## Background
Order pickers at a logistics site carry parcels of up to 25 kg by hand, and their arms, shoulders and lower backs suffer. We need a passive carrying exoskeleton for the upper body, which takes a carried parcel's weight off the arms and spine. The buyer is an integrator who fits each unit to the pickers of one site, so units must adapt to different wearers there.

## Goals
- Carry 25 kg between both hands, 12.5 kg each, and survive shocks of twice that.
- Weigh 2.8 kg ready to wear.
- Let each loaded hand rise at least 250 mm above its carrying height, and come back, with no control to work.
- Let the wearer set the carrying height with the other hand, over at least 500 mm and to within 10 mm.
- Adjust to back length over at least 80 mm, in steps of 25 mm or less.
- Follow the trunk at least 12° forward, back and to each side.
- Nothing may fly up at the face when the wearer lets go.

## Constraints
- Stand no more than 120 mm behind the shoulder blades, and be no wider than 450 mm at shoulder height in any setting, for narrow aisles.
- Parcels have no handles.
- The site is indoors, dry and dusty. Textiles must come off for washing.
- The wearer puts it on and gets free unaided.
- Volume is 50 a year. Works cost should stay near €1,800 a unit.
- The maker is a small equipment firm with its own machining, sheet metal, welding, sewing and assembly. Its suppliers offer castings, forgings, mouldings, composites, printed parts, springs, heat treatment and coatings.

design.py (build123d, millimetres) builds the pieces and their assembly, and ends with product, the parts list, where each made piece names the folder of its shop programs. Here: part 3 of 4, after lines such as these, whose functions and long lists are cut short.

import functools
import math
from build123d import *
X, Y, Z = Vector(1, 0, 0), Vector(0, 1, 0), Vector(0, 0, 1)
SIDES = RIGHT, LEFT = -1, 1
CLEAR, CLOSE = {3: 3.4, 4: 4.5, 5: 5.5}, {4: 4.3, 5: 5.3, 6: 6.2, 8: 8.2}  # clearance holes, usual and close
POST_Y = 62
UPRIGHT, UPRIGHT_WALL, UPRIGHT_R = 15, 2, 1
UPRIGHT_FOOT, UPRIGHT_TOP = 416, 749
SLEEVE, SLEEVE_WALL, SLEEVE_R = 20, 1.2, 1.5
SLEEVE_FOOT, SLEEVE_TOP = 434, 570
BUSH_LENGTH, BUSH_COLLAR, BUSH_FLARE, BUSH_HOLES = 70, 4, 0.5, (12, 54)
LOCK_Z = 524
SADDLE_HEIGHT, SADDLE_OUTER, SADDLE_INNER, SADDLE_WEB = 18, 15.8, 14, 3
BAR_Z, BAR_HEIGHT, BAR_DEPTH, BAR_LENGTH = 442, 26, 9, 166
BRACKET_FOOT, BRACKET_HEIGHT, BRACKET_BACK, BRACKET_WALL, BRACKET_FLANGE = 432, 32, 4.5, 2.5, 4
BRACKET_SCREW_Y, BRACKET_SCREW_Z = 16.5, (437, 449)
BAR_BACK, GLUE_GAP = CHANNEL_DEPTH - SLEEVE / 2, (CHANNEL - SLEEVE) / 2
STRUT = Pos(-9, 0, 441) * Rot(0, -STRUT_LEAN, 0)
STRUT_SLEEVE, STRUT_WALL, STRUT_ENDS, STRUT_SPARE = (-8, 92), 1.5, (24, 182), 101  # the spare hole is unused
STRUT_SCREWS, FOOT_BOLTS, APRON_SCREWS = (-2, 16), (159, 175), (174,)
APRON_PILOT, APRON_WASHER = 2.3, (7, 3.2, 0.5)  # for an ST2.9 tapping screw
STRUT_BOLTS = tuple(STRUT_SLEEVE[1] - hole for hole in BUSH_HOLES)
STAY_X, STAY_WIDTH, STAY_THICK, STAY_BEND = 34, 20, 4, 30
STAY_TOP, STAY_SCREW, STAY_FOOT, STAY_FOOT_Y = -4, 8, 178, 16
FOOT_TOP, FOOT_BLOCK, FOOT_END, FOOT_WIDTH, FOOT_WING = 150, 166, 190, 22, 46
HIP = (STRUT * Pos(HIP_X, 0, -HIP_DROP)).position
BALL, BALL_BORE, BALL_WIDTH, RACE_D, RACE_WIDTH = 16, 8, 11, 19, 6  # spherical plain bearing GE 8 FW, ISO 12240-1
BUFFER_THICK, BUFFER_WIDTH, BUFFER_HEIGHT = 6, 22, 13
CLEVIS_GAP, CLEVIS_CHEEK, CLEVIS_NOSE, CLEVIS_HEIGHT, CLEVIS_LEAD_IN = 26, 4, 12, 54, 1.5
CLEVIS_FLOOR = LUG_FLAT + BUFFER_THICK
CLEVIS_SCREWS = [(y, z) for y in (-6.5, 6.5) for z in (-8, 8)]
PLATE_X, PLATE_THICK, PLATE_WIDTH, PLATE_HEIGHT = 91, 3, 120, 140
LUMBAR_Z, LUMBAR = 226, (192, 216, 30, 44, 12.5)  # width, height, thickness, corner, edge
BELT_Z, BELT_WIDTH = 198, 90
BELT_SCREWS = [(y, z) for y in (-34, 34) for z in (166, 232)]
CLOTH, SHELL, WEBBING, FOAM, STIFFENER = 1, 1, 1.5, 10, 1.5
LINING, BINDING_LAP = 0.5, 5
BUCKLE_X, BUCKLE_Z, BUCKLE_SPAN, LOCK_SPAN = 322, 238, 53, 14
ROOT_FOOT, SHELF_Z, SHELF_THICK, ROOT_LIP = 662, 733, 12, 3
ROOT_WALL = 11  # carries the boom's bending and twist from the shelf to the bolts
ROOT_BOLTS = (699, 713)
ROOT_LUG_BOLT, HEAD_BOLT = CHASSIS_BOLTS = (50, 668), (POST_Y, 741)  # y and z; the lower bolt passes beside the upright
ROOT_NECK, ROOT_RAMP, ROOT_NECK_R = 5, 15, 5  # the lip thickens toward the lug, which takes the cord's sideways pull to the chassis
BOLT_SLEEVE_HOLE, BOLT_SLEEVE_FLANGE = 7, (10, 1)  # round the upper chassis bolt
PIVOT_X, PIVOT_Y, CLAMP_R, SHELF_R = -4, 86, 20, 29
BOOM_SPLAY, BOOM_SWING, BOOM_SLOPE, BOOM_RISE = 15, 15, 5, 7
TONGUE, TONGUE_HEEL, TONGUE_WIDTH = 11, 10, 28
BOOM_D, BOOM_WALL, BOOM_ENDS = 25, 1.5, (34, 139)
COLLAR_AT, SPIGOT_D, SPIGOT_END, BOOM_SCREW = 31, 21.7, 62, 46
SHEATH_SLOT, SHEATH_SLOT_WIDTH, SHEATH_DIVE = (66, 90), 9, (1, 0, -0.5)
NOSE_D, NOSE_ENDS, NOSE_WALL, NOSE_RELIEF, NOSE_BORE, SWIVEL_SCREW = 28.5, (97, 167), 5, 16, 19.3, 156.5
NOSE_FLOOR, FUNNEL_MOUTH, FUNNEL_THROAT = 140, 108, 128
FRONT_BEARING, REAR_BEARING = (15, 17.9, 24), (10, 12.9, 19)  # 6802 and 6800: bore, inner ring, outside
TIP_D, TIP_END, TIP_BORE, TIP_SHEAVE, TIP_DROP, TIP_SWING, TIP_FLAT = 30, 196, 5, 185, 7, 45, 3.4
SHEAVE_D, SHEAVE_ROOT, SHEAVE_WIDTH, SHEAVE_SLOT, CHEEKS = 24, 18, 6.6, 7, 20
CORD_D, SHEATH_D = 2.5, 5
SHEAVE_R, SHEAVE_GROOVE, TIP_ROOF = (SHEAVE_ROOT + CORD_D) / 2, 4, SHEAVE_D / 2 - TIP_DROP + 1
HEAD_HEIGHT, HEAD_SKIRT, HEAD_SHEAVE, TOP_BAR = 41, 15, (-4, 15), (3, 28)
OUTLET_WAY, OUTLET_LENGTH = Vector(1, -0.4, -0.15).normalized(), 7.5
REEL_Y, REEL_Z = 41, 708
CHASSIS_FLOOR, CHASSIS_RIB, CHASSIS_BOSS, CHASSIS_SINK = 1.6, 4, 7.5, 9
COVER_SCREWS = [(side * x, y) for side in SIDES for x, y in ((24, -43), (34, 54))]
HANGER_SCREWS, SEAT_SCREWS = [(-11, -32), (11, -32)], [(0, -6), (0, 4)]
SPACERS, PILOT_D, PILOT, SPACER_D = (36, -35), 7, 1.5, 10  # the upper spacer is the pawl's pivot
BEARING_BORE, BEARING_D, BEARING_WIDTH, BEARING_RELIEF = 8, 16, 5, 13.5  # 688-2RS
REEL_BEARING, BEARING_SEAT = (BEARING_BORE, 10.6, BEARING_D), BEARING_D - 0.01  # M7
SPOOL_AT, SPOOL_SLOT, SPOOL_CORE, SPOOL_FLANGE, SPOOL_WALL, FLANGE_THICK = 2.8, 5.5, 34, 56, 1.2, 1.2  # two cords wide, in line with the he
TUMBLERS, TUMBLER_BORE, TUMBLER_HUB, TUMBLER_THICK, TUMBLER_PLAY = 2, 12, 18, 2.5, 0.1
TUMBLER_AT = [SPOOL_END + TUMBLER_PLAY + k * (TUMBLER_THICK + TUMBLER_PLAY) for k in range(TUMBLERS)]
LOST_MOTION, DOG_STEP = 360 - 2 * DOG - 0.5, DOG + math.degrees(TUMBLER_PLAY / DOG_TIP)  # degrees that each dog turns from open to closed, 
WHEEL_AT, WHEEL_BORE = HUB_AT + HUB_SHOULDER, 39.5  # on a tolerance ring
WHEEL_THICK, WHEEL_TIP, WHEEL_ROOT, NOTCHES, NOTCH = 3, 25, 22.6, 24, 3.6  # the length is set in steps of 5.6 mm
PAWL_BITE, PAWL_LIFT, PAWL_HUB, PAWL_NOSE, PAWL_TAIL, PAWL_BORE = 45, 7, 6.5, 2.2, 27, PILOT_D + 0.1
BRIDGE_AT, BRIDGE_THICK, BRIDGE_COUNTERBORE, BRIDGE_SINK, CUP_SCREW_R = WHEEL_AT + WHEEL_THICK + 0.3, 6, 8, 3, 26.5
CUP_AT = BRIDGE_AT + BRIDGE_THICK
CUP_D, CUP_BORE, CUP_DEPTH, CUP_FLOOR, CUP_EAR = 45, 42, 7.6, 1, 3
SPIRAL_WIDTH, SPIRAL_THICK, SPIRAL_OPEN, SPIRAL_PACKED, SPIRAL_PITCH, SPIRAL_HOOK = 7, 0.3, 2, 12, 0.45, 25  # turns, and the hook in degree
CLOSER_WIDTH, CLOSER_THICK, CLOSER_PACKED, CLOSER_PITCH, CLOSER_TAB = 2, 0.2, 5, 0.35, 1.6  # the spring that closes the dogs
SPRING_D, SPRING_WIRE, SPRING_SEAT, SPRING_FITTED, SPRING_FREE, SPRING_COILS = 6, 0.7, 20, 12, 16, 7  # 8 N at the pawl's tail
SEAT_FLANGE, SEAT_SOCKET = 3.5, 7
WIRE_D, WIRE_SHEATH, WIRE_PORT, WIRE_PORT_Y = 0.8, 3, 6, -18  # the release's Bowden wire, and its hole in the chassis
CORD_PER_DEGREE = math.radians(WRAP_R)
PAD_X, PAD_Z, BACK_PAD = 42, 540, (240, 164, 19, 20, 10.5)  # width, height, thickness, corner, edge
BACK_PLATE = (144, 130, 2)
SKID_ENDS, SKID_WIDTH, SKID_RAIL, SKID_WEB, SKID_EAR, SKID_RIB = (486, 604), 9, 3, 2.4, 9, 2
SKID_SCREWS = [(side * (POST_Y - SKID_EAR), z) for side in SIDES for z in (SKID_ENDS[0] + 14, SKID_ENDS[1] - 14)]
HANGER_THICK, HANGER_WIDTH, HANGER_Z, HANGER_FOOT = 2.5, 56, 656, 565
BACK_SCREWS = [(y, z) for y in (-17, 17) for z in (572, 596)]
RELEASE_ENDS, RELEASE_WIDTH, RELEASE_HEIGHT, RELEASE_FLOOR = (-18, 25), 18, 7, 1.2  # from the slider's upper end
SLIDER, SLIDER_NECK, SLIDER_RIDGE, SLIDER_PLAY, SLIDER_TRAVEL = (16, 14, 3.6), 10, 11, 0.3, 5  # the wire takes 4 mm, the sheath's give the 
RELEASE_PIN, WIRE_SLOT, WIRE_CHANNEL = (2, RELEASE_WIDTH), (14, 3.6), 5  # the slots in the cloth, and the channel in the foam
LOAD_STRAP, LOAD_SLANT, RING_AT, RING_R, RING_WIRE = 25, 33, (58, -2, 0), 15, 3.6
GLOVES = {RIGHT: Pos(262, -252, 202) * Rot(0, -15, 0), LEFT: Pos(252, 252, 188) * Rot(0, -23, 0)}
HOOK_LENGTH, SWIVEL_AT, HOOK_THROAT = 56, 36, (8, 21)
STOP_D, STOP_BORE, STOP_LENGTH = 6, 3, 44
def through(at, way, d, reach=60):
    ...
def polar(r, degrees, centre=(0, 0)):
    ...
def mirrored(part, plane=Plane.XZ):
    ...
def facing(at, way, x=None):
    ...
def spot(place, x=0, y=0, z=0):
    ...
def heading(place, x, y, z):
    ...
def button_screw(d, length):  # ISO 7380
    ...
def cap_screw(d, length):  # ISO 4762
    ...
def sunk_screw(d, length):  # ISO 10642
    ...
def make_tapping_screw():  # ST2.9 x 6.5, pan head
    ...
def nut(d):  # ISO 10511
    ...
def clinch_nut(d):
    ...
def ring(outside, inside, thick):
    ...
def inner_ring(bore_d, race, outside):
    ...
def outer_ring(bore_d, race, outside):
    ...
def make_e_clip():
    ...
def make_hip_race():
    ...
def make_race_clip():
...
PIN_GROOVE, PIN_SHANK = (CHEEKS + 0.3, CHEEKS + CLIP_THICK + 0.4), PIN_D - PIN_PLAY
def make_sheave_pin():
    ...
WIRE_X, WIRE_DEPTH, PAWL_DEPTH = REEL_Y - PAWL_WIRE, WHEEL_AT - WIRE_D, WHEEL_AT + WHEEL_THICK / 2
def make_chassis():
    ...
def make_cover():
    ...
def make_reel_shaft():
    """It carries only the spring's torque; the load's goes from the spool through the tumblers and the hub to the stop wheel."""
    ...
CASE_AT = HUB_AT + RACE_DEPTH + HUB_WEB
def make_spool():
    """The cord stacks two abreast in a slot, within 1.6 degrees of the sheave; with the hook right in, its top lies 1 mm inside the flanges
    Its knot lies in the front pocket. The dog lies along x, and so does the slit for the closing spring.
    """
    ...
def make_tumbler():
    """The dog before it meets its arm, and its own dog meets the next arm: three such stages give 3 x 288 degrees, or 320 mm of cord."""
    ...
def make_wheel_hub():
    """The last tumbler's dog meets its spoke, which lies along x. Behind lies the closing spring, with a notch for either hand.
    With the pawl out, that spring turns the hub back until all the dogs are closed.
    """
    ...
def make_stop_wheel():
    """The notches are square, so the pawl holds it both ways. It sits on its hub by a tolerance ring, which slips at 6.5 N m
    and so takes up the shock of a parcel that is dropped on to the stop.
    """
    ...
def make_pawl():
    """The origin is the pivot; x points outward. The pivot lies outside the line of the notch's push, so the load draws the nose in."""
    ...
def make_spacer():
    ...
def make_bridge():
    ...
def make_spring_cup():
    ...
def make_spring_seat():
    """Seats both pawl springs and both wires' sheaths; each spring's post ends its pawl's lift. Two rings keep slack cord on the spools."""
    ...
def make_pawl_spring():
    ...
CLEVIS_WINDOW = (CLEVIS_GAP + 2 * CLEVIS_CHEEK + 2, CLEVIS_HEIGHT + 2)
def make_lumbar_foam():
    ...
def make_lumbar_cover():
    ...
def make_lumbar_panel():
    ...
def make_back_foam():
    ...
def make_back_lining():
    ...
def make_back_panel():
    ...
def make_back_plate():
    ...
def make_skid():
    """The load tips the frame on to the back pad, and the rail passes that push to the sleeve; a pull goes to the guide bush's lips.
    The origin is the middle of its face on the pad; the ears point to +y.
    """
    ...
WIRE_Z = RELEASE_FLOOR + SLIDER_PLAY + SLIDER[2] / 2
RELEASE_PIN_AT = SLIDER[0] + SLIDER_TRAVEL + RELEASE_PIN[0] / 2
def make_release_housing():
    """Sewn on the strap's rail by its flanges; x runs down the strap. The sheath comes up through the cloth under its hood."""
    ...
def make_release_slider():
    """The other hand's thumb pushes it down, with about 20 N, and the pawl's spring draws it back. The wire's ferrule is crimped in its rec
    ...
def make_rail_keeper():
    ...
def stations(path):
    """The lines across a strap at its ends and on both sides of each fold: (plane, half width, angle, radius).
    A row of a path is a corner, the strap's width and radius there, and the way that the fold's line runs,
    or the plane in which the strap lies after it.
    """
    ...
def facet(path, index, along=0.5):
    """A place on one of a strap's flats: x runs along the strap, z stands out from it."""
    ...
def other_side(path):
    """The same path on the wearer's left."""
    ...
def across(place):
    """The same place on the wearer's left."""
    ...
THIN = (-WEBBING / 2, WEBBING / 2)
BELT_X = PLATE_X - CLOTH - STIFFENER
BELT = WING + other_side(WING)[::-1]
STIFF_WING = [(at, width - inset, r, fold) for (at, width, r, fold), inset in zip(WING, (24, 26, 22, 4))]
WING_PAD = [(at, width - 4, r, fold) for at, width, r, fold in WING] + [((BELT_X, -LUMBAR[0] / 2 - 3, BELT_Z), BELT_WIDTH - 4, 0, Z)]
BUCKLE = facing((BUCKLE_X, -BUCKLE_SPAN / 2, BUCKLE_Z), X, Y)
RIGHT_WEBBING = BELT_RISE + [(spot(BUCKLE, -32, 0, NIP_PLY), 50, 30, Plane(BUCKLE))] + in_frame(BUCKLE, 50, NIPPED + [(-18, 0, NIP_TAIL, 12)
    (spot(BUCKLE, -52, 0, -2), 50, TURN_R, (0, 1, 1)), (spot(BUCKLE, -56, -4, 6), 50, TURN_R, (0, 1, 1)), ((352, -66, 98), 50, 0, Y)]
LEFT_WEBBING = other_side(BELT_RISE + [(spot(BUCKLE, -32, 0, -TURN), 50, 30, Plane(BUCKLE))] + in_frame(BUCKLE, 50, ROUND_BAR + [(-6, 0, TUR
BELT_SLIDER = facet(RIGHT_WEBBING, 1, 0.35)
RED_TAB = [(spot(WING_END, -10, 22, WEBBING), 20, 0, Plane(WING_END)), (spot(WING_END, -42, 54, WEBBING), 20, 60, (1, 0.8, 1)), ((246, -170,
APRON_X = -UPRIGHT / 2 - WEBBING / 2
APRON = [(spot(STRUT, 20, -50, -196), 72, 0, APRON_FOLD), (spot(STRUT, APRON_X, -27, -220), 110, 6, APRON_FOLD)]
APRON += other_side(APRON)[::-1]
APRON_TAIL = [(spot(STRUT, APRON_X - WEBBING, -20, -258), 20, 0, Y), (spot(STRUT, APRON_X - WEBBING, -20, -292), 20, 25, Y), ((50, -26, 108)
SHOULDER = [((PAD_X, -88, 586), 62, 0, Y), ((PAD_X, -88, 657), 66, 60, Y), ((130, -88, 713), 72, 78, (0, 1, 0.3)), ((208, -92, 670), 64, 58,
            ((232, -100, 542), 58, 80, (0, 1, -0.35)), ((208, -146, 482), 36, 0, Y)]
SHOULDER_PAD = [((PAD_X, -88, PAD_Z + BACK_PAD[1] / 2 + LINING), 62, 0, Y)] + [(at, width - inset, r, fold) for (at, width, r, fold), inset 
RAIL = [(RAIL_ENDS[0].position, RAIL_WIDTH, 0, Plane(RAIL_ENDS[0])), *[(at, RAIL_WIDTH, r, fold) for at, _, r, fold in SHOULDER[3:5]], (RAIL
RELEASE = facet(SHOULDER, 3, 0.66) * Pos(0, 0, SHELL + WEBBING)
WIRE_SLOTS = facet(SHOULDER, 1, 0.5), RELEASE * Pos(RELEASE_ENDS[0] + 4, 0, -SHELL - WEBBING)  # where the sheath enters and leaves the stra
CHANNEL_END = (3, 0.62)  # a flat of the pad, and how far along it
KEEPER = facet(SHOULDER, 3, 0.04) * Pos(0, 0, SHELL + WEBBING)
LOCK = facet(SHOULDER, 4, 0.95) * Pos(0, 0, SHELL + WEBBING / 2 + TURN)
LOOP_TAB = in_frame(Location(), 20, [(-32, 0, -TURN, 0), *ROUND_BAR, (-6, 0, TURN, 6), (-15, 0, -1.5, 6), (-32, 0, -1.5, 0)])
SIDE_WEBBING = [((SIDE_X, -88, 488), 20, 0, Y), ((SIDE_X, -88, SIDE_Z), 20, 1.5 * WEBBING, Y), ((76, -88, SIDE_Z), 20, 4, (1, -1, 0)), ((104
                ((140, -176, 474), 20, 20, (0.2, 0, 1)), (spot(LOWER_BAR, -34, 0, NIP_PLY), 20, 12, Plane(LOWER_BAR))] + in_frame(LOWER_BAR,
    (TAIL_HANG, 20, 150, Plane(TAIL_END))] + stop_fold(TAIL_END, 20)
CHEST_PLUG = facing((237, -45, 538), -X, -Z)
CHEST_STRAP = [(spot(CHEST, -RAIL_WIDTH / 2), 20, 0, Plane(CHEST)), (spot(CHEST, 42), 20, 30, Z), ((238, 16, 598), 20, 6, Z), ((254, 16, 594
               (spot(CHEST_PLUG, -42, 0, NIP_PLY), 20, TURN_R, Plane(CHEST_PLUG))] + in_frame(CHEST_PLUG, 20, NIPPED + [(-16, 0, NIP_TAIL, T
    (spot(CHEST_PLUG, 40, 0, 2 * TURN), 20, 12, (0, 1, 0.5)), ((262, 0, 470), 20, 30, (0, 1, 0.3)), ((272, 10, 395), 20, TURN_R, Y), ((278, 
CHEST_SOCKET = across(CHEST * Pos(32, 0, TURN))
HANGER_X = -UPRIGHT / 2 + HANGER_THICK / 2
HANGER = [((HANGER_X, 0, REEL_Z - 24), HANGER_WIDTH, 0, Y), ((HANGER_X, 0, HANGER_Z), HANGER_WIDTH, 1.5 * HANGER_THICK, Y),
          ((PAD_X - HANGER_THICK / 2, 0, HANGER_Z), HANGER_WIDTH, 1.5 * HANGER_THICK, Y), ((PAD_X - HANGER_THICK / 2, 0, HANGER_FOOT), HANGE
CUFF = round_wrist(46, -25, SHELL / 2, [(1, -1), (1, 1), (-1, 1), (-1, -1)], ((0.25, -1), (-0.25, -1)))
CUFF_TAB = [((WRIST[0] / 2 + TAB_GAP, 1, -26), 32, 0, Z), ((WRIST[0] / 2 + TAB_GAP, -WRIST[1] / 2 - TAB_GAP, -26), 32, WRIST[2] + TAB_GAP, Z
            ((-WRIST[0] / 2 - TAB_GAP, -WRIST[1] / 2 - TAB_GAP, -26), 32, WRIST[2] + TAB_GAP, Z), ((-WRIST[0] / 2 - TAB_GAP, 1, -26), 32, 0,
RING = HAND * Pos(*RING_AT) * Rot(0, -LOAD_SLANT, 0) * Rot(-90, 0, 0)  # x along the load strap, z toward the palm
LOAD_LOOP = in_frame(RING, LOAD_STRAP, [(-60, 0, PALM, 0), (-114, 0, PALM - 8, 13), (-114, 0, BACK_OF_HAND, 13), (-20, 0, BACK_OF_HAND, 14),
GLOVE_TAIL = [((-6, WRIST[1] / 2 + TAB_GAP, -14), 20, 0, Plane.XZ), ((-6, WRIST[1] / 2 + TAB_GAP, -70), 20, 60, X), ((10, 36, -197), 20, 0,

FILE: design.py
STRAPS = {  # path, and the two faces measured from it
    "Belt": (BELT, 0, SHELL), "Belt stiffener": (STIFF_WING + other_side(STIFF_WING)[::-1], -STIFFENER, 0), "Hip pad": (WING_PAD, -STIFFENER - FOAM, -STIFFENER),
    "Right belt webbing": (RIGHT_WEBBING, *THIN), "Left belt webbing": (LEFT_WEBBING, *THIN), "Red tab": (RED_TAB, *THIN),
    "Apron": (APRON, *THIN), "Apron tail": (APRON_TAIL, *THIN), "Hanger": (HANGER, -HANGER_THICK / 2, HANGER_THICK / 2),
    "Right shoulder strap": (SHOULDER, 0, SHELL), "Left shoulder strap": (other_side(SHOULDER), 0, SHELL),
    "Right shoulder pad": (SHOULDER_PAD, -FOAM, 0), "Left shoulder pad": (other_side(SHOULDER_PAD), -FOAM, 0),
    "Right shoulder lining": (SHOULDER_PAD, -FOAM - LINING, -FOAM), "Left shoulder lining": (other_side(SHOULDER_PAD), -FOAM - LINING, -FOAM),
    "Hip lining": (WING_PAD, -STIFFENER - FOAM - LINING, -STIFFENER - FOAM),
    "Right rail": (RAIL, SHELL, SHELL + WEBBING), "Left rail": (other_side(RAIL), SHELL, SHELL + WEBBING),
    "Right side webbing": (SIDE_WEBBING, *THIN), "Left side webbing": (other_side(SIDE_WEBBING), *THIN),
    "Loop tab": (LOOP_TAB, *THIN), "Chest strap": (CHEST_STRAP, *THIN),
    "Cuff": (CUFF, -SHELL / 2, SHELL / 2), "Cuff tab": (CUFF_TAB, *THIN), "Glove tail": (GLOVE_TAIL, *THIN),
    "Right load strap": (LOAD_LOOP, *THIN), "Left load strap": (other_side(LOAD_LOOP), *THIN),
}


def origin_of(name):
    """A strap is built around the first corner of its path."""
    return Vector(STRAPS[name][0][0][0])


def own_path(name):
    return [(Vector(at) - origin_of(name), *rest) for at, *rest in STRAPS[name][0]]


def swept(path, corners):
    """Flats and rounded folds, lofted from line to line along the path; corners(half width) gives the section as (across, out)."""
    section = lambda plane, half: Wire.make_polygon([plane.from_local_coords((0, y, z)) for y, z in corners(half)])
    lines = stations(path)
    with BuildPart() as strap:
        for (start, half, angle, radius), (end, end_half, _, _) in zip(lines, lines[1:]):
            sections, steps = [section(start, half)], max(3, round(abs(angle) / 0.2)) if angle else 1
            for k in range(1, steps):
                share, r = k / steps, math.copysign(radius, angle)
                turn, drift = angle * share, (end.origin - start.origin).dot(start.y_dir) * share
                plane = Plane(start.location * Location((r * math.sin(turn), drift, r - r * math.cos(turn)), (0, -math.degrees(turn), 0)))
                sections.append(section(plane, half + (end_half - half) * share))
            add(Solid.make_loft(sections + [section(end, end_half)], ruled=not angle), clean=False)
    return strap.part


def flat_section(under, over):
    return lambda half: [(-half, under), (half, under), (half, over), (-half, over)]


def make_strap(name):
    return swept(own_path(name), flat_section(*STRAPS[name][1:]))


def make_slotted_strap(name, slots):
    """A shoulder strap or its rail, with slots for the release's sheath."""
    with BuildPart() as strap:
        add(make_strap(name), clean=False)
        for place in slots:
            with BuildSketch(Plane(Pos(-origin_of(name)) * (place if name.startswith("Right") else across(place)))):
                SlotOverall(*WIRE_SLOT)
            extrude(amount=2 * (SHELL + WEBBING), both=True, mode=Mode.SUBTRACT, clean=False)
    return strap.part


def make_shoulder_pad(name):
    """The release's sheath lies in a channel that runs in from its upper end"""
    path = own_path(name)
    start, end = facet(path, 0, -1), facet(path, *CHANNEL_END)
    middle = [(at, WIRE_CHANNEL, r, fold) for at, _, r, fold in path[1:CHANNEL_END[0] + 1]]
    with BuildPart() as pad:
        add(make_strap(name), clean=False)
        add(swept([(start.position, WIRE_CHANNEL, 0, Plane(start)), *middle, (end.position, WIRE_CHANNEL, 0, Y)], flat_section(-FOAM - 1, 1)), mode=Mode.SUBTRACT, clean=False)
    return pad.part


def make_binding(lining):
    """Tape round a pad's rim, from the outer cloth over the foam's edge on to the lining; it is stitched to both."""
    path, under, top = own_path(lining), STRAPS[lining][1], STRAPS[lining][2] + FOAM
    lines, low = stations(path), under - LINING
    with BuildPart() as tape:
        for side in SIDES:
            add(swept(path, lambda half: [(side * (half + y), z) for y, z in ((0, 0), (LINING, 0), (LINING, low), (-BINDING_LAP, low), (-BINDING_LAP, under), (0, under))]), clean=False)
        for (plane, half, _, _), way in ((lines[0], -1), (lines[-1], 1)):
            with Locations(plane):
                with Locations((way * LINING / 2, 0, (low + top) / 2)):
                    Box(LINING, 2 * (half + LINING), top - low)
    return tape.part


def belt_layer(name):
    at = origin_of(name)
    with BuildPart() as layer:
        add(make_strap(name), clean=False)
        for y, z in BELT_SCREWS:
            through(Vector(BELT_X, y, z) - at, X, CLEAR[4], 5)
        with Locations(Vector(BELT_X, 0, HIP.Z) - at):
            Box(10, *CLEVIS_WINDOW, mode=Mode.SUBTRACT)
    return layer.part


def make_belt():
    return belt_layer("Belt")


def make_belt_stiffener():
    """Runs from hip to hip in one piece, and is bolted to the lumbar plate."""
    return belt_layer("Belt stiffener")


def make_apron():
    with BuildPart() as apron:
        add(make_strap("Apron"), clean=False)
        for drop in APRON_SCREWS:
            through(spot(STRUT, APRON_X, 0, -drop) - origin_of("Apron"), heading(STRUT, 1, 0, 0), CLEAR[3], 5)
    return apron.part


def make_hanger():
    at = origin_of("Hanger")
    with BuildPart() as hanger:
        add(make_strap("Hanger"), clean=False)
        for y, z in HANGER_SCREWS:
            through(Vector(HANGER_X, y, REEL_Z + z) - at, X, CLEAR[5], 5)
        for y, z in BACK_SCREWS:
            through(Vector(PAD_X, y, z) - at, X, CLEAR[4], 5)
    return hanger.part


def make_cord_stop():
    return ring(STOP_D, STOP_BORE, STOP_LENGTH)


# Places

def pair(right, left):
    return {RIGHT: right, LEFT: left}


def pad_place(x, z):
    return facing((x, 0, z), X, Y)


def towards(place, at, way):
    """A fastener's place: z points out of the work."""
    return place * facing(at, way)


POST = {side: Pos(0, side * POST_Y, 0) * Rot(0, 0, 0 if side == RIGHT else 180) for side in SIDES}  # -y is outward
HOUSING = facing((-UPRIGHT / 2, 0, REEL_Z), -X, -Y)
REEL = {side: HOUSING * Pos(-side * REEL_Y, 0, 0) for side in SIDES}
BOOM_ROOT = {side: Pos(PIVOT_X, side * PIVOT_Y, SHELF_Z) * Rot(0, 0, side * BOOM_SPLAY) for side in SIDES}
BOOM = {side: BOOM_ROOT[side] * BOOM_AXIS for side in SIDES}
HEAD = {side: Pos(0, side * POST_Y, UPRIGHT_TOP) for side in SIDES}
SHEAVES = [place * facing((0, 0, 0), Y * side) for side in SIDES for place in (HEAD[side] * Pos(HEAD_SHEAVE[0], 0, HEAD_SHEAVE[1]), BOOM[side] * Pos(TIP_SHEAVE, 0, -TIP_DROP))]
CORD_EXIT = {side: spot(BOOM[side], TIP_SHEAVE + SHEAVE_R, 0, -TIP_DROP) for side in SIDES}
RINGS = {side: GLOVES[side] * (RING if side == RIGHT else across(RING)) for side in SIDES}
LOCKS, RELEASES = pair(LOCK, across(LOCK)), pair(RELEASE, across(RELEASE))


def hook_place(side):
    """The hook bears inside the top of the ring's bow, and points at the boom's tip."""
    ring_place = RINGS[side]
    pull = ring_place.inverse() * Pos(CORD_EXIT[side])
    angle = max(-55, min(55, math.degrees(math.atan2(pull.position.Y, pull.position.X))))
    wire = spot(ring_place, *polar(RING_R, angle))
    up = (CORD_EXIT[side] - wire).normalized()
    along = heading(ring_place, *polar(1, angle + 90), 0)
    return facing(wire - up * (RING_WIRE / 2 + 0.25), up, along - up * along.dot(up))


HOOKS = {side: hook_place(side) for side in SIDES}


def outward(side, depth, thick):
    """A flat piece of a reel, turned over for the left side."""
    return REEL[side] * (Pos(0, 0, depth) if side == RIGHT else Pos(0, 0, depth + thick) * Rot(0, 180, 0))

def in_stack(side, place, depth=0):
    """Spool, tumblers and stop wheel, counted from 0. The cord is out to its set length, so each dog lies against the next."""
    spoke = PAWL_BITE + 10 * 360 / NOTCHES
    return REEL[side] * Pos(0, 0, depth) * Rot(0, 0, 90 - side * (spoke - (TUMBLERS + 1 - place) * DOG_STEP - 90))


def closer_place(side):
    """The spool winds the closing spring as it draws the cord in, so that lies the other way up than the power spring."""
    return in_stack(side, 0, CASE_AT + 0.1) * (Pos(0, 0, CLOSER_WIDTH) * Rot(180, 0, 0) if side == RIGHT else Pos())


def laid(name, place=Location()):
    return place * Pos(origin_of(name))


if __name__ == "__main__":
    upright, sleeve, bush, saddle, bracket, stay = make_upright(), make_sleeve(), make_slide_bush(), make_lock_saddle(), make_waist_bracket(), make_stay()
    knuckle, boom, nose, tip, sheave, pin, clip = make_knuckle(), make_boom(), make_nose(), make_tip(), make_sheave(), make_sheave_pin(), make_e_clip()
    shaft, spool, pawl, spacer, bridge, cup, power_spring = make_reel_shaft(), make_spool(), make_pawl(), make_spacer(), make_bridge(), make_spring_cup(), make_spiral_spring()
    washer, skid, guide, tumbler, wheel, hub, closer = ring(9, 4.3, 0.8), make_skid(), make_guide_bush(), make_tumbler(), make_stop_wheel(), make_wheel_hub(), make_closing_spring()
    hip_pad, hip_lining, loop_tab, cuff, cuff_tab = (make_strap(name) for name in ("Hip pad", "Hip lining", "Loop tab", "Cuff", "Cuff tab"))
    hip_binding, housing, slider = make_binding("Hip lining"), make_release_housing(), make_release_slider()
    wings = (Location(), Pos(0, 0, 2 * BELT_Z) * Rot(180, 0, 0))
    hands = [GLOVES[side] * Rot(0, 0, 0 if side == RIGHT else 180) for side in SIDES]
    bearings = [REEL[side] * Pos(0, 0, depth) for side in SIDES for depth in (CHASSIS_BOSS - BEARING_WIDTH, BRIDGE_AT)]
    cross_bolts = [(drop, half) for drops, half in ((STRUT_BOLTS, SLEEVE / 2), (FOOT_BOLTS, FOOT_WIDTH / 2)) for drop in drops]
    hip, cheek, root_face = Pos(HIP), CLEVIS_GAP / 2 + CLEVIS_CHEEK, UPRIGHT / 2 + ROOT_WALL
    assembly = Compound(children=[
        laid("Belt") * make_belt(),  # Belt-1
        pad_place(PLATE_X - CLOTH, LUMBAR_Z) * make_lumbar_panel(),  # Lumbar panel-1
        pad_place(PLATE_X, HIP.Z) * make_lumbar_plate(),  # Lumbar plate-1
        *[facing((PLATE_X + PLATE_THICK, y, z), X) * clinch_nut(4) for y, z in BELT_SCREWS],  # Belt nut
        *[facing((PLATE_X + PLATE_THICK, y, HIP.Z + z), X) * clinch_nut(5) for y, z in CLEVIS_SCREWS],  # Clevis nut
        pad_place(PLATE_X, LUMBAR_Z) * make_lumbar_foam(),  # Lumbar foam-1
        pad_place(PLATE_X, LUMBAR_Z) * make_lumbar_cover(),  # Lumbar cover-1
        Pos(PLATE_X + 13, -LUMBAR[0] / 2, 246) * Rot(0, 0, 180) * mirrored(make_zip(), Plane.YZ),  # Zip-1
        laid("Belt stiffener") * make_belt_stiffener(),  # Belt stiffener-1
        *[laid("Hip pad", wing) * hip_pad for wing in wings],  # Hip pad
        *[laid("Hip lining", wing) * hip_lining for wing in wings],  # Hip lining
        *[laid("Hip lining", wing) * hip_binding for wing in wings],  # Hip binding
        *[facing((BELT_X - SHELL, y, z), -X) * washer for y, z in BELT_SCREWS],  # Belt washer
        *[facing((BELT_X - SHELL - 0.8, y, z), -X) * button_screw(4, 10) for y, z in BELT_SCREWS],  # Belt screw
        laid("Right belt webbing") * make_strap("Right belt webbing"),  # Right belt webbing-1
        laid("Left belt webbing") * make_strap("Left belt webbing"),  # Left belt webbing-1
        laid("Red tab") * make_strap("Red tab"),  # Red tab-1
        BELT_SLIDER * make_belt_slider(),  # Belt slider-1
        BUCKLE * make_buckle_plug(50, BUCKLE_SPAN),  # Belt buckle plug-1
        across(BUCKLE) * make_buckle_socket(50, BUCKLE_SPAN),  # Belt buckle socket-1
        hip * make_clevis(),  # Clevis-1
        *[towards(hip, (CLEVIS_FLOOR, y, z), -X) * button_screw(5, 10) for y, z in CLEVIS_SCREWS],  # Clevis screw
        *[hip * facing((CLEVIS_FLOOR, 0, way * (CLEVIS_HEIGHT - BUFFER_HEIGHT) / 2), -X, Y) * make_buffer() for way in SIDES],  # Buffer
        *[towards(hip, Y * (side * BALL_WIDTH / 2), Y * side) * make_ball_spacer() for side in SIDES],  # Ball spacer
        *[towards(hip, Y * (side * CLEVIS_GAP / 2), -Y * side) * make_centring_ring() for side in SIDES],  # Centring ring
        towards(hip, -Y * cheek, -Y) * button_screw(6, 45),  # Hip bolt-1
        towards(hip, Y * cheek, Y) * nut(6),  # Hip nut-1
        hip * make_hip_ball(),  # Hip ball-1
        hip * make_hip_race(),  # Hip race-1
        towards(hip, Y * RACE_WIDTH / 2, Y) * make_race_clip(),  # Race clip-1
        STRUT * make_foot(),  # Foot-1
        STRUT * make_strut(),  # Strut-1
        STRUT * make_strut_sleeve(),  # Strut sleeve-1
        *[towards(STRUT, (SLEEVE / 2 - STRUT_WALL, 0, -drop), -X) * make_crush_tube() for drop in STRUT_SCREWS],  # Crush tube
        *[towards(STRUT, (0, -half, -drop), -Y) * button_screw(5, 30) for drop, half in cross_bolts],  # Strut bolt
        *[towards(STRUT, (0, half, -drop), Y) * nut(5) for drop, half in cross_bolts],  # Strut nut
        *[towards(STRUT, (-SLEEVE / 2, 0, -drop), -X) * button_screw(5, 30) for drop in STRUT_SCREWS],  # Strut screw
        laid("Apron") * make_apron(),  # Apron-1
        laid("Apron tail") * make_strap("Apron tail"),  # Apron tail-1
        *[towards(STRUT, (-UPRIGHT / 2 - WEBBING, 0, -drop), -X) * ring(*APRON_WASHER) for drop in APRON_SCREWS],  # Apron washer
        *[towards(STRUT, (-UPRIGHT / 2 - WEBBING - APRON_WASHER[2], 0, -drop), -X) * make_tapping_screw() for drop in APRON_SCREWS],  # Apron screw
        *[STRUT * facing((STAY_X + STAY_THICK * (side == RIGHT), 0, 0), X * side, Y * side) * stay for side in SIDES],  # Stay
        *[towards(STRUT, (STAY_X + STAY_THICK, side * y, -drop), X) * button_screw(5, 12) for side in SIDES for y, drop in ((POST_Y, STAY_SCREW), (STAY_FOOT_Y, STAY_FOOT))],  # Stay screw
        Pos(0, 0, BAR_Z) * make_waist_bar(),  # Waist bar-1
        *[Pos(0, side * POST_Y, BRACKET_FOOT) * bracket for side in SIDES],  # Waist bracket
        *[facing((BAR_BACK - BRACKET_FLANGE, side * POST_Y + way * BRACKET_SCREW_Y, z), -X) * cap_screw(4, 12) for side in SIDES for way in SIDES for z in BRACKET_SCREW_Z],  # Bracket screw
        *[facing((-SLEEVE / 2 - BRACKET_BACK, side * POST_Y, SLEEVE_FOOT + BUSH_HOLES[0]), -X) * button_screw(4, 6) for side in SIDES],  # Sleeve screw
        *[POST[side] * Pos(0, 0, SLEEVE_FOOT) * sleeve for side in SIDES],  # Sleeve
        *[Pos(0, side * POST_Y, SLEEVE_FOOT) * bush for side in SIDES],  # Slide bush
        *[Pos(0, side * POST_Y, SLEEVE_TOP) * Rot(180, 0, 0) * guide for side in SIDES],  # Guide bush
        STRUT * Pos(0, 0, -STRUT_SLEEVE[1]) * make_strut_bush(),  # Strut bush-1
        *[POST[side] * Pos(0, 0, LOCK_Z) * Rot(0, 180 if side == RIGHT else 0, 0) * saddle for side in SIDES],  # Lock saddle
        *[towards(POST[side], (0, -SADDLE_OUTER, LOCK_Z), -Y) * make_plunger_body() for side in SIDES],  # Plunger body
        *[towards(POST[side], (0, -SADDLE_OUTER, LOCK_Z), -Y) * make_plunger_knob() for side in SIDES],  # Plunger knob
        *[towards(POST[side], (0, SADDLE_INNER, LOCK_Z), Y) * button_screw(4, 10) for side in SIDES],  # Stop screw
        *[POST[side] * Pos(0, 0, UPRIGHT_FOOT) * upright for side in SIDES],  # Upright
        Pos(0, -POST_Y, SHELF_Z) * make_right_root_block(),  # Right root block-1
        Pos(0, POST_Y, SHELF_Z) * mirrored(make_right_root_block()),  # Left root block-1
        *[towards(POST[side], (0, -root_face, z), -Y) * button_screw(5, 35) for side in SIDES for z in ROOT_BOLTS],  # Root bolt
        *[towards(POST[side], (0, UPRIGHT / 2, z), Y) * nut(5) for side in SIDES for z in ROOT_BOLTS],  # Root nut
        HEAD[RIGHT] * make_right_head(),  # Right head-1
        HEAD[LEFT] * mirrored(make_right_head()),  # Left head-1
        facing((TOP_BAR[0], 0, UPRIGHT_TOP + TOP_BAR[1]), Y, X) * make_top_bar(),  # Top bar-1
        HOUSING * make_chassis(),  # Chassis-1
        *[HOUSING * Pos(-side * WIRE_X, WIRE_PORT_Y, 0) * make_grommet() for side in SIDES],  # Grommet
        *[facing((-UPRIGHT / 2 - CHASSIS_RIB, side * y, z), -X) * sunk_screw(4, 30) for side in SIDES for y, z in CHASSIS_BOLTS],  # Chassis bolt
        *[facing((UPRIGHT / 2 + ROOT_LIP, side * POST_Y, HEAD_BOLT[1]), X) * make_bolt_sleeve() for side in SIDES],  # Bolt sleeve
        *[facing((UPRIGHT / 2 + seat, side * y, z), X, Z) * nut(4) for side in SIDES for (y, z), seat in zip(CHASSIS_BOLTS, (ROOT_NECK, ROOT_LIP + BOLT_SLEEVE_FLANGE[1]))],  # Chassis nut
        HOUSING * make_cover(),  # Cover-1
        *[HOUSING * Pos(x, y, CHASSIS_BOSS + 2) * button_screw(4, 8) for x, y in COVER_SCREWS],  # Cover screw
        *[place * outer_ring(*REEL_BEARING) for place in bearings],  # Bearing outer ring
        *[place * inner_ring(*REEL_BEARING) for place in bearings],  # Bearing inner ring
        *[REEL[side] * shaft for side in SIDES],  # Reel shaft
        *[in_stack(side, 0) * spool for side in SIDES],  # Spool
        *[in_stack(side, place, depth) * tumbler for side in SIDES for place, depth in enumerate(TUMBLER_AT, 1)],  # Tumbler
        *[in_stack(side, TUMBLERS + 1) * hub for side in SIDES],  # Wheel hub
        *[closer_place(side) * closer for side in SIDES],  # Closing spring
        *[in_stack(side, TUMBLERS + 1, WHEEL_AT) * make_tolerance_ring() for side in SIDES],  # Tolerance ring
        *[in_stack(side, TUMBLERS + 1, WHEEL_AT) * wheel for side in SIDES],  # Stop wheel
        *[outward(side, WHEEL_AT, WHEEL_THICK) * Pos(0, SPACERS[0], 0) * pawl for side in SIDES],  # Pawl
        *[towards(REEL[side], (side * PAWL_TAIL, SPRING_SEAT, PAWL_DEPTH), Y) * make_pawl_spring() for side in SIDES],  # Pawl spring
        *[REEL[side] * Pos(0, y, 0) * spacer for side in SIDES for y in SPACERS],  # Spacer
        *[REEL[side] * Pos(0, 0, BRIDGE_AT) * bridge for side in SIDES],  # Bridge
        *[REEL[side] * Pos(0, y, CUP_AT - BRIDGE_SINK) * button_screw(4, 25) for side in SIDES for y in SPACERS],  # Bridge screw
        *[outward(side, CUP_AT + 0.3, SPIRAL_WIDTH) * power_spring for side in SIDES],  # Spiral spring
        *[REEL[side] * Pos(0, 0, CUP_AT) * cup for side in SIDES],  # Spring cup
        *[REEL[side] * Pos(0, way * CUP_SCREW_R, CUP_AT + CUP_EAR) * cap_screw(3, 8) for side in SIDES for way in SIDES],  # Cup screw
        HOUSING * make_spring_seat(),  # Spring seat-1
        *[HOUSING * Pos(x, y, CHASSIS_BOSS + SEAT_FLANGE) * cap_screw(3, 10) for x, y in SEAT_SCREWS],  # Seat screw
        *[BOOM[side] * knuckle for side in SIDES],  # Knuckle
        *[BOOM_ROOT[side] * Pos(0, 0, TONGUE) * button_screw(8, 20) for side in SIDES],  # Pivot bolt
        *[BOOM_ROOT[side] * Pos(CLAMP_R, 0, TONGUE) * ring(10, 5.3, 1) for side in SIDES],  # Clamp washer
        *[BOOM_ROOT[side] * Pos(CLAMP_R, 0, TONGUE + 1) * cap_screw(5, 20) for side in SIDES],  # Clamp screw
        *[BOOM[side] * boom for side in SIDES],  # Boom
        *[towards(BOOM[side], (BOOM_SCREW, way * BOOM_D / 2, 0), Y * way) * button_screw(4, 10) for side in SIDES for way in SIDES],  # Boom screw
        *[BOOM[side] * nose for side in SIDES],  # Nose
        *[BOOM[side] * make_sheath_bush() for side in SIDES],  # Sheath bush
        *[BOOM[side] * make_sheath_funnel() for side in SIDES],  # Sheath funnel
        *[towards(BOOM[side], (REAR_AT, 0, 0), X) * outer_ring(*REAR_BEARING) for side in SIDES],  # Rear bearing outer ring
        *[towards(BOOM[side], (REAR_AT, 0, 0), X) * inner_ring(*REAR_BEARING) for side in SIDES],  # Rear bearing inner ring
        *[towards(BOOM[side], (FRONT_AT, 0, 0), X) * outer_ring(*FRONT_BEARING) for side in SIDES],  # Front bearing outer ring
        *[towards(BOOM[side], (FRONT_AT, 0, 0), X) * inner_ring(*FRONT_BEARING) for side in SIDES],  # Front bearing inner ring
        *[towards(BOOM[side], (SWIVEL_SCREW, 0, -NOSE_D / 2), -Z) * button_screw(4, 8) for side in SIDES],  # Swivel screw
        *[BOOM[side] * tip for side in SIDES],  # Tip
        *[place * sheave for place in SHEAVES],  # Sheave
        *[place * Pos(0, 0, -CHEEKS / 2) * pin for place in SHEAVES],  # Sheave pin
        *[place * Pos(0, 0, PIN_GROOVE[0] - CHEEKS / 2 + 0.05) * clip for place in SHEAVES],  # Sheave clip
        laid("Hanger") * make_hanger(),  # Hanger-1
        *[towards(HOUSING, (x, y, -HANGER_THICK), -Z) * button_screw(5, 10) for x, y in HANGER_SCREWS],  # Hanger screw
        pad_place(PAD_X, PAD_Z) * make_back_panel(),  # Back panel-1
        pad_place(PAD_X + CLOTH, PAD_Z) * make_back_plate(),  # Back plate-1
        *[Pos(PAD_X, side * POST_Y, sum(SKID_ENDS) / 2) * Rot(0 if side == RIGHT else 180, 0, 0) * skid for side in SIDES],  # Skid
        *[facing((PAD_X - thick, y, z), -X) * button_screw(4, 8) for screws, thick in ((BACK_SCREWS, HANGER_THICK), (SKID_SCREWS, SKID_RAIL)) for y, z in screws],  # Back screw
        *[facing((PAD_X + CLOTH + BACK_PLATE[2], y, z), X) * clinch_nut(4) for y, z in BACK_SCREWS + SKID_SCREWS],  # Back nut
        pad_place(PAD_X + CLOTH, PAD_Z) * make_back_foam(),  # Back foam-1
        pad_place(PAD_X + CLOTH, PAD_Z) * make_back_lining(),  # Back lining-1
        laid("Right shoulder strap") * make_slotted_strap("Right shoulder strap", WIRE_SLOTS),  # Right shoulder strap-1
        laid("Left shoulder strap") * make_slotted_strap("Left shoulder strap", WIRE_SLOTS),  # Left shoulder strap-1
        laid("Right shoulder pad") * make_shoulder_pad("Right shoulder pad"),  # Right shoulder pad-1
        laid("Left shoulder pad") * make_shoulder_pad("Left shoulder pad"),  # Left shoulder pad-1
        laid("Right shoulder lining") * make_strap("Right shoulder lining"),  # Right shoulder lining-1
        laid("Left shoulder lining") * make_strap("Left shoulder lining"),  # Left shoulder lining-1
        laid("Right shoulder lining") * make_binding("Right shoulder lining"),  # Right shoulder binding-1
        laid("Left shoulder lining") * make_binding("Left shoulder lining"),  # Left shoulder binding-1
        laid("Right rail") * make_slotted_strap("Right rail", WIRE_SLOTS[1:]),  # Right rail-1
        laid("Left rail") * make_slotted_strap("Left rail", WIRE_SLOTS[1:]),  # Left rail-1
        *[place * make_rail_keeper() for place in (KEEPER, across(KEEPER))],  # Rail keeper
        *[RELEASES[side] * housing for side in SIDES],  # Release housing
        *[RELEASES[side] * slider for side in SIDES],  # Release slider
        *[towards(RELEASES[side], (RELEASE_PIN_AT, -RELEASE_PIN[1] / 2, WIRE_Z), Y) * make_release_pin() for side in SIDES],  # Release pin
        laid("Right side webbing") * make_strap("Right side webbing"),  # Right side webbing-1
        laid("Left side webbing") * make_strap("Left side webbing"),  # Left side webbing-1
        *[laid("Loop tab", place) * loop_tab for place in (*LOCKS.values(), CHEST_SOCKET)],  # Loop tab
        *[LOCKS[side] * make_ladder_lock() for side in SIDES],  # Ladder lock
        laid("Chest strap") * make_strap("Chest strap"),  # Chest strap-1
        CHEST_PLUG * make_buckle_plug(20, 46),  # Chest buckle plug-1
        CHEST_SOCKET * make_buckle_socket(20, 46),  # Chest buckle socket-1
        *[HOOKS[side] * Pos(0, 0, HOOK_LENGTH) * make_cord_stop() for side in SIDES],  # Cord stop
        *[HOOKS[side] * make_hook_eye() for side in SIDES],  # Hook eye
        *[HOOKS[side] * make_snap_hook() for side in SIDES],  # Snap hook
        *[HOOKS[side] * make_hook_gate() for side in SIDES],  # Hook gate
        *[RINGS[side] * make_glove_ring() for side in SIDES],  # Glove ring
        GLOVES[RIGHT] * make_right_glove(),  # Right glove-1
        GLOVES[LEFT] * mirrored(make_right_glove()),  # Left glove-1
        *[laid("Cuff", hand) * cuff for hand in hands],  # Cuff
        *[laid("Cuff tab", hand) * cuff_tab for hand in hands],  # Cuff tab
        laid("Right load strap", GLOVES[RIGHT]) * make_strap("Right load strap"),  # Right load strap-1
        laid("Left load strap", GLOVES[LEFT]) * make_strap("Left load strap"),  # Left load strap-1
        laid("Glove tail", hands[1]) * make_strap("Glove tail"),  # Glove tail-1
    ])

    def copies(*names):
        """"Pin" is Pin-1, and ("Pin", 2, 4) Pin-2 to Pin-4."""
        return [f"{name[0]}-{k}" for name in ((n, 1, 1) if isinstance(n, str) else n for n in names) for k in range(name[1], name[-1] + 1)]

    def own(side, name, each=1):
        """One side's copies of a piece."""
        first = 1 if side == RIGHT else each + 1
        return copies((name, first, first + each - 1))

    def one(side, name):
        return own(side, name)[0]

    def both(name, each=1):
        return copies((name, 1, 2 * each))

    def made(material, finish, *names, **more):
        return {name: {"folder": name.lower().replace(" ", "_"), "material": material, "finish": finish, **more} for name in names}

    def bought(what, *names, **more):
        return {name: {"bought": what, **more} for name in names}

    def handed(name):
        return f"Right {name}", f"Left {name}"

    def put(names, way=None, travel=40, **more):
        names = [names] if isinstance(names, str) else names
        return {"put": names, **({"from": way, "travel": travel} if way is not None else {}), **more}

    def threaded(name):
        return put(name, in_place="threaded")

    def group(name, steps):
        return {"group": name, "steps": steps}

    WORD = pair("right", "left")
    NAME = pair("Right", "Left")
    ALUMINIUM, BLACK, BRIGHT, GREY = "aluminium 6061-T6", "#17171b paint", "aluminium", "#7c7d76 paint"
    WEB, TAN, NAVY, DARK = "#131318 fabric", "#7d6845 fabric", "#141a29 fabric", {"finish": "blackened steel"}
    up, fore = heading(STRUT, 0, 0, 1), heading(STRUT, 1, 0, 0)
    along = {side: heading(BOOM[side], 1, 0, 0) for side in SIDES}
    boom_up = {side: heading(BOOM[side], 0, 0, 1) for side in SIDES}
    boom_left = {side: heading(BOOM[side], 0, 1, 0) for side in SIDES}
    STACK = ("reel", "front tumbler", "rear tumbler", "stop wheel")
    sheave_of = {(side, where): 2 * (side == LEFT) + k for side in SIDES for k, where in ((1, "root"), (2, "tip"))}

    def sheave_steps(side, where, way):
        k = sheave_of[side, where]
        place = SHEAVES[k - 1]
        return [put(f"Sheave-{k}", way), put(f"Sheave pin-{k}", heading(place, 0, 0, -1), 30), put(f"Sheave clip-{k}", heading(place, -1, 0, 0), 10)]

    def reel_steps(side):
        outer, inner = own(side, "Bearing outer ring", 2), own(side, "Bearing inner ring", 2)
        return [
            put([outer[0], inner[0]], -X),
            group(f"{WORD[side]} wheel", [put(one(side, "Wheel hub")), put(one(side, "Tolerance ring"), -X), put(one(side, "Stop wheel"), -X)]),
            group(f"{WORD[side]} reel", [put(one(side, "Spool")), put(one(side, "Reel shaft"), X), *[put(tumbler, -X) for tumbler in own(side, "Tumbler", TUMBLERS)],
                                         put(f"@{WORD[side]} wheel", -X), put(one(side, "Closing spring"), -X)]),
            put(f"@{WORD[side]} reel", -X), put(own(side, "Spacer", 2), -X), put(one(side, "Pawl"), -X), put(one(side, "Pawl spring"), -X),
            group(f"{WORD[side]} bridge", [put(one(side, "Bridge")), put([outer[1], inner[1]], X)]),
            put(f"@{WORD[side]} bridge", -X), put(own(side, "Bridge screw", 2), -X),
            group(f"{WORD[side]} spring", [put(one(side, "Spring cup")), put(one(side, "Spiral spring"), X)]),
            put(f"@{WORD[side]} spring", -X), put(own(side, "Cup screw", 2), -X)]

    def boom_steps(side):
        screws = own(side, "Boom screw", 2)
        return [
            group(f"{WORD[side]} tip", [put(one(side, "Tip")), *sheave_steps(side, "tip", -boom_up[side])]),
            group(f"{WORD[side]} nose", [put(one(side, "Nose")), *[put([one(side, f"{end} bearing {race} ring") for race in ("outer", "inner")], along[side]) for end in ("Rear", "Front")]]),
            group(f"{WORD[side]} boom", [
                put(one(side, "Knuckle")), put(one(side, "Boom"), along[side]), put(screws[0], -boom_left[side]), put(screws[1], boom_left[side]),
                put(one(side, "Sheath bush"), boom_up[side]), put(one(side, "Sheath funnel"), along[side]), put(f"@{WORD[side]} nose", along[side], 60),
                put(f"@{WORD[side]} tip", along[side]), put(one(side, "Swivel screw"), -boom_up[side])]),
            put(f"@{WORD[side]} boom", Z, 60), put(one(side, "Pivot bolt"), Z), put(one(side, "Clamp washer"), Z), put(one(side, "Clamp screw"), Z)]

    def strap_steps(side):
        under = Vector(0, -2 * side, -1).normalized()
        return [
            group(f"{WORD[side]} strap", [
                put(f"{NAME[side]} shoulder strap-1"), *[put(f"{NAME[side]} shoulder {layer}-1", under, 160) for layer in ("pad", "lining")],
                put(f"{NAME[side]} shoulder binding-1", in_place="wound"), put(f"{NAME[side]} rail-1", X), put(one(side, "Rail keeper"), X),
                put(one(side, "Release housing"), heading(RELEASES[side], 0, 0, 1)), put(one(side, "Release slider"), heading(RELEASES[side], 1, 0, 0), 30),
                put(one(side, "Release pin"), heading(RELEASES[side], 0, 1, 0), 20),
                put(one(side, "Ladder lock"), heading(LOCKS[side], 0, 0, 1)), threaded(one(side, "Loop tab"))]),
            put(f"@{WORD[side]} strap", Y * side, 90), threaded(f"{NAME[side]} side webbing-1")]

    def glove_steps(side):
        return [
            group(f"{WORD[side]} glove", [
                put(f"{NAME[side]} glove-1"), put(one(side, "Cuff"), in_place="wound"), put(one(side, "Cuff tab"), heading(GLOVES[side], 0, side, 0)),
                put(one(side, "Glove ring"), X), put(f"{NAME[side]} load strap-1", in_place="wound"), *([put("Glove tail-1", -Y)] if side == LEFT else []),
                put([one(side, "Hook eye"), one(side, "Snap hook")], path=[heading(HOOKS[side], 0, 0, -10), heading(HOOKS[side], 0, -30, 0)]),
                put(one(side, "Hook gate"), in_place="opened"), put(one(side, "Cord stop"), heading(HOOKS[side], 0, 0, 1))]),
            put(f"@{WORD[side]} glove", Y * side, 100)]

    def sheath(side):
        outlet = HEAD[side] * (HEAD_OUTLET if side == RIGHT else across(HEAD_OUTLET))
        body, dive, out = f"{WORD[side]} boom", heading(BOOM[side], *SHEATH_DIVE), heading(outlet, 0, 0, 1)
        leaves, enters = spot(outlet, z=OUTLET_LENGTH + 1), spot(BOOM[side], *SHEATH_ENTRY)
        return [["upper frame", spot(HEAD[side], *(HEAD_SEAT + X * 0.2)), X], ["upper frame", outlet.position, out], ["upper frame", leaves, out],
                ["upper frame", (leaves + enters) / 2 + Y * side * 12, (enters - leaves).normalized()],  # this bow and the dip in the boom are the 8 mm that its swing takes
                [body, enters, dive], *[[body, spot(BOOM[side], x, 0, z), along[side]] for x, z in ((FUNNEL_MOUTH, -3), (FUNNEL_THROAT, 0), (NOSE_FLOOR + NOSE_SEAT[1] - 0.2, 0))]]

    def cord(side):
        turns, (x, z) = 3, HEAD_SHEAVE
        layer = lambda k: (SPOOL_CORE + CORD_D) / 2 + CORD_D * min(max(k - 6, 0) / 4, 1)  # out along the first layer, and back on the second
        lane = lambda k: SPOOL_AT + FLANGE_THICK + SPOOL_SLOT / 2 + CORD_D * (min(k + 1, 4, 15 - k) / 4 - 0.5)
        wraps = [["upper frame", spot(REEL[side], -side * layer(k) * math.cos(a), layer(k) * math.sin(a), lane(k)), heading(REEL[side], side * math.sin(a), math.cos(a), 0)]
                 for k in range(-1, 4 * turns + 1) for a in [k * math.pi / 2]]
        root = [["upper frame", spot(HEAD[side], x - SHEAVE_R, 0, z), Z], ["upper frame", spot(HEAD[side], x, 0, z + SHEAVE_R), X]]
        body = f"{WORD[side]} tip"
        return wraps + root + sheath(side) + [[body, spot(BOOM[side], TIP_SHEAVE, 0, SHEAVE_R - TIP_DROP), along[side]], [body, CORD_EXIT[side], -Z]]

    def wire_sheath(side):
        """From the spring seat through the chassis, into the shoulder strap, and along the foam's channel to the release."""
        strap = SHOULDER if side == RIGHT else other_side(SHOULDER)
        entry, release, x, deep = WIRE_SLOTS[0] if side == RIGHT else across(WIRE_SLOTS[0]), RELEASES[side], -side * WIRE_X, -WIRE_SHEATH
        on = lambda place, x, z, rise=0: ["upper frame", spot(place, x, 0, z), heading(place, 1, 0, rise).normalized()]
        return [*[["upper frame", spot(HOUSING, x, y, WIRE_DEPTH), -Z] for y in (SPRING_SEAT - 10 + SEAT_SOCKET - 0.2, 0)],
                ["upper frame", spot(HOUSING, x, WIRE_PORT_Y, 0), X], ["upper frame", (30, side * 45, 684), Vector(0.5, side, -0.1).normalized()],
                on(entry, -12, 7, -0.4), on(entry, 0, SHELL / 2, -0.6), on(facet(strap, 1, 1), 3, deep), *[on(facet(strap, *place), 0, deep) for place in ((2, 0), (2, 1), (3, 0))],
                on(release, RELEASE_ENDS[0] - 8, deep - SHELL - WEBBING), on(release, RELEASE_ENDS[0] + 4, -WEBBING, 0.75), on(release, -2.2, WIRE_Z)]

    def wire(side):
        release = RELEASES[side]
        return [[f"{WORD[side]} pawl", spot(HOUSING, -side * WIRE_X, SPACERS[0], WIRE_DEPTH), -Z], *wire_sheath(side),
                [f"{WORD[side]} release", spot(release, SLIDER[0] - 3, 0, WIRE_Z), heading(release, 1, 0, 0)]]

    def drop(side):
        down = -heading(HOOKS[side], 0, 0, 1)
        return [[f"{WORD[side]} tip", CORD_EXIT[side], down], [f"{WORD[side]} cord end", spot(HOOKS[side], z=HOOK_LENGTH - 2), down]]

    def stack(side):
        """The spool, and the copies that run on its hub; each turns between the two faces of the dog before it."""
        return [one(side, "Spool"), *own(side, "Tumbler", TUMBLERS), one(side, "Wheel hub")]

    def paid_out(setting, short=0):
        """Both reels, so many degrees short of their setting. The stop wheels stand still, and the dogs share the turn."""
        sheave_turn = round(math.degrees((setting - short) * CORD_PER_DEGREE / SHEAVE_R))
        turns = {"reel": setting - short, **dict.fromkeys(STACK[1:], short / (TUMBLERS + 1)), "root sheave": sheave_turn, "tip sheave": sheave_turn}
        return {f"{word} {joint}": turn for word in WORD.values() for joint, turn in turns.items()}

    product = {
        "name": "Passive carrying exoskeleton",
        "yearly": 50,
        "pieces": {
            **made("aluminium 7075-T6", BRIGHT, "Upright"),
            **made(ALUMINIUM, BRIGHT, "Strut", "Clevis", "Ball spacer", "Bridge", "Spool", "Wheel hub", "Crush tube", "Bolt sleeve", "Back plate"),
            **made(ALUMINIUM, BLACK, "Sleeve", "Strut sleeve", "Lock saddle", "Waist bracket", "Foot", *handed("root block"), "Knuckle", "Boom", "Nose"),
            **made(ALUMINIUM, GREY, "Waist bar", "Top bar", "Chassis", "Lumbar plate"),
            **made("aluminium 7075-T6", GREY, "Stay"),
            **made("aluminium 5052-H32", BLACK, "Hanger"),
            **made("stainless steel 303", "stainless steel", "Reel shaft", "Spacer", "Sheave pin"),
            **made("alloy steel 42CrMo4", "blackened steel", "Stop wheel", "Pawl"),
            **made("brass C360", "brass", "Tumbler"),
            **made("stainless steel 304", "stainless steel", "Pawl spring"),
            **made("acetal (POM)", "white plastic", "Tip"),
            **made("acetal (POM)", "black plastic", "Sheave"),
            **made("PA12", "#17171b plastic", "Slide bush", "Guide bush", "Strut bush", "Skid", "Sheath bush", "Sheath funnel", *handed("head"), "Spring cup", "Spring seat",
                   "Release housing", "Release slider"),
            **made("PA12", "#3a3d3e plastic", "Cover"),
            **made("ABS", "black plastic", "Belt stiffener", flexible=True),
            **made("rubber EPDM", "black rubber", "Centring ring", "Buffer", "Cord stop"),
            **made("foam", "#7d6845 foam", "Lumbar foam", "Back foam", "Hip pad", *handed("shoulder pad")),
            **made("fabric", TAN, "Back lining", "Hip lining", *handed("shoulder lining")),
            **made("fabric", "#d8321e fabric", "Red tab"),
            **made("fabric", WEB, "Belt", "Lumbar panel", "Lumbar cover", "Back panel", "Apron", "Apron tail", "Loop tab", "Chest strap", "Glove tail",
                   *handed("belt webbing"), *handed("shoulder strap"), *handed("side webbing"), "Rail keeper"),
            **made("fabric", "#20242e fabric", *handed("rail"), "Cuff", "Cuff tab", *handed("load strap")),
            **bought("ISO7380 M4x6", "Sleeve screw", **DARK),
            **bought("TAPPING 2.9x6.5", "Apron screw"),
            **bought("ISO7380 M4x8", "Cover screw", "Swivel screw", **DARK),
            **bought("ISO7380 M4x10", "Belt screw", "Stop screw", "Boom screw", **DARK),
            **bought("ISO7380 M4x8", "Back screw", finish="zinc steel"),
            **bought("ISO7380 M4x25", "Bridge screw"),
            **bought("ISO7380 M5x10", "Hanger screw", "Clevis screw"),
            **bought("ISO7380 M5x12", "Stay screw"),
            **bought("ISO7380 M5x30", "Strut bolt", "Strut screw", **DARK),
            **bought("ISO7380 M5x35", "Root bolt"),
            **bought("ISO7380 M8x20", "Pivot bolt"),
            **bought("ISO7380 M6x45", "Hip bolt"),
            **bought("ISO4762 M3x8", "Cup screw"),
            **bought("ISO4762 M3x10", "Seat screw"),
            **bought("ISO4762 M4x12", "Bracket screw", **DARK),
            **bought("ISO4762 M5x20", "Clamp screw", **DARK),
            **bought("ISO10642 M4x30", "Chassis bolt"),
            **bought("ISO10511 M4", "Chassis nut"),
            **bought("ISO7040 M5", "Strut nut", "Root nut"),
            **bought("ISO7040 M6", "Hip nut"),
            **bought("CLINCH M4", "Belt nut", "Back nut"),
            **bought("CLINCH M5", "Clevis nut"),
            **bought("ISO7089 M3", "Apron washer"),
            **bought("ISO7089 M4", "Belt washer"),
            **bought("ISO7089 M5", "Clamp washer"),
            **bought("ISO2338 2x18", "Release pin"),
            **bought("DIN6799 4", "Sheave clip", **DARK),
            **bought("BEARING 688", "Bearing outer ring", "Bearing inner ring"),
            **bought("BEARING 6800", "Rear bearing outer ring", "Rear bearing inner ring"),
            **bought("BEARING 6802", "Front bearing outer ring", "Front bearing inner ring"),
            **bought("spherical plain bearing GE 8 FW, 8 x 19 x 11, PTFE lined, ISO 12240-1", "Hip race", "Hip ball", material="steel", finish="chrome"),
            **bought("plain snap ring for a 19 mm bore, 20 x 16.8 x 1", "Race clip", material="spring steel", flexible=True, **DARK),
            **bought("spring index plunger M10x1, 5 mm pin, 6 mm stroke, with rest position", "Plunger body", material="steel", grams=9, **DARK,
                     threads=[{"male": True, "d": 10, "pitch": 1, "from": [0, 0, 0], "to": [0, 0, -7]}]),
            **bought("spring index plunger M10x1, 5 mm pin, 6 mm stroke, with rest position", "Plunger knob", material="steel", finish="black plastic", grams=8),
            **bought("spiral power spring 7 x 0.3 x 1470, hooked end, 0.15 N m", "Spiral spring", material="stainless spring steel 301", finish="stainless steel", flexible=True),
            **bought("spiral power spring 2 x 0.2 x 600, bent ends, 0.015 N m", "Closing spring", material="stainless spring steel 301", finish="stainless steel", flexible=True),
            **bought("tolerance ring 38 x 39.5 x 3, slip torque 6.5 N m", "Tolerance ring", material="stainless spring steel 301", finish="stainless steel"),
            **bought("grommet 4 x 6 for 1.6 mm sheet", "Grommet", material="rubber EPDM", finish="black rubber"),
            **bought("binding tape 20 mm, by the metre", "Hip binding", *handed("shoulder binding"), material="fabric", finish=TAN),
            **bought("side-release buckle 50 mm, plug with two-bar adjuster", "Belt buckle plug", "Belt buckle socket", material="acetal (POM)", finish="black plastic"),
            **bought("chest buckle plug 20 mm, with two-bar adjuster", "Chest buckle plug", material="acetal (POM)", finish="black plastic"),
            **bought("chest buckle socket 20 mm", "Chest buckle socket", material="acetal (POM)", finish="black plastic"),
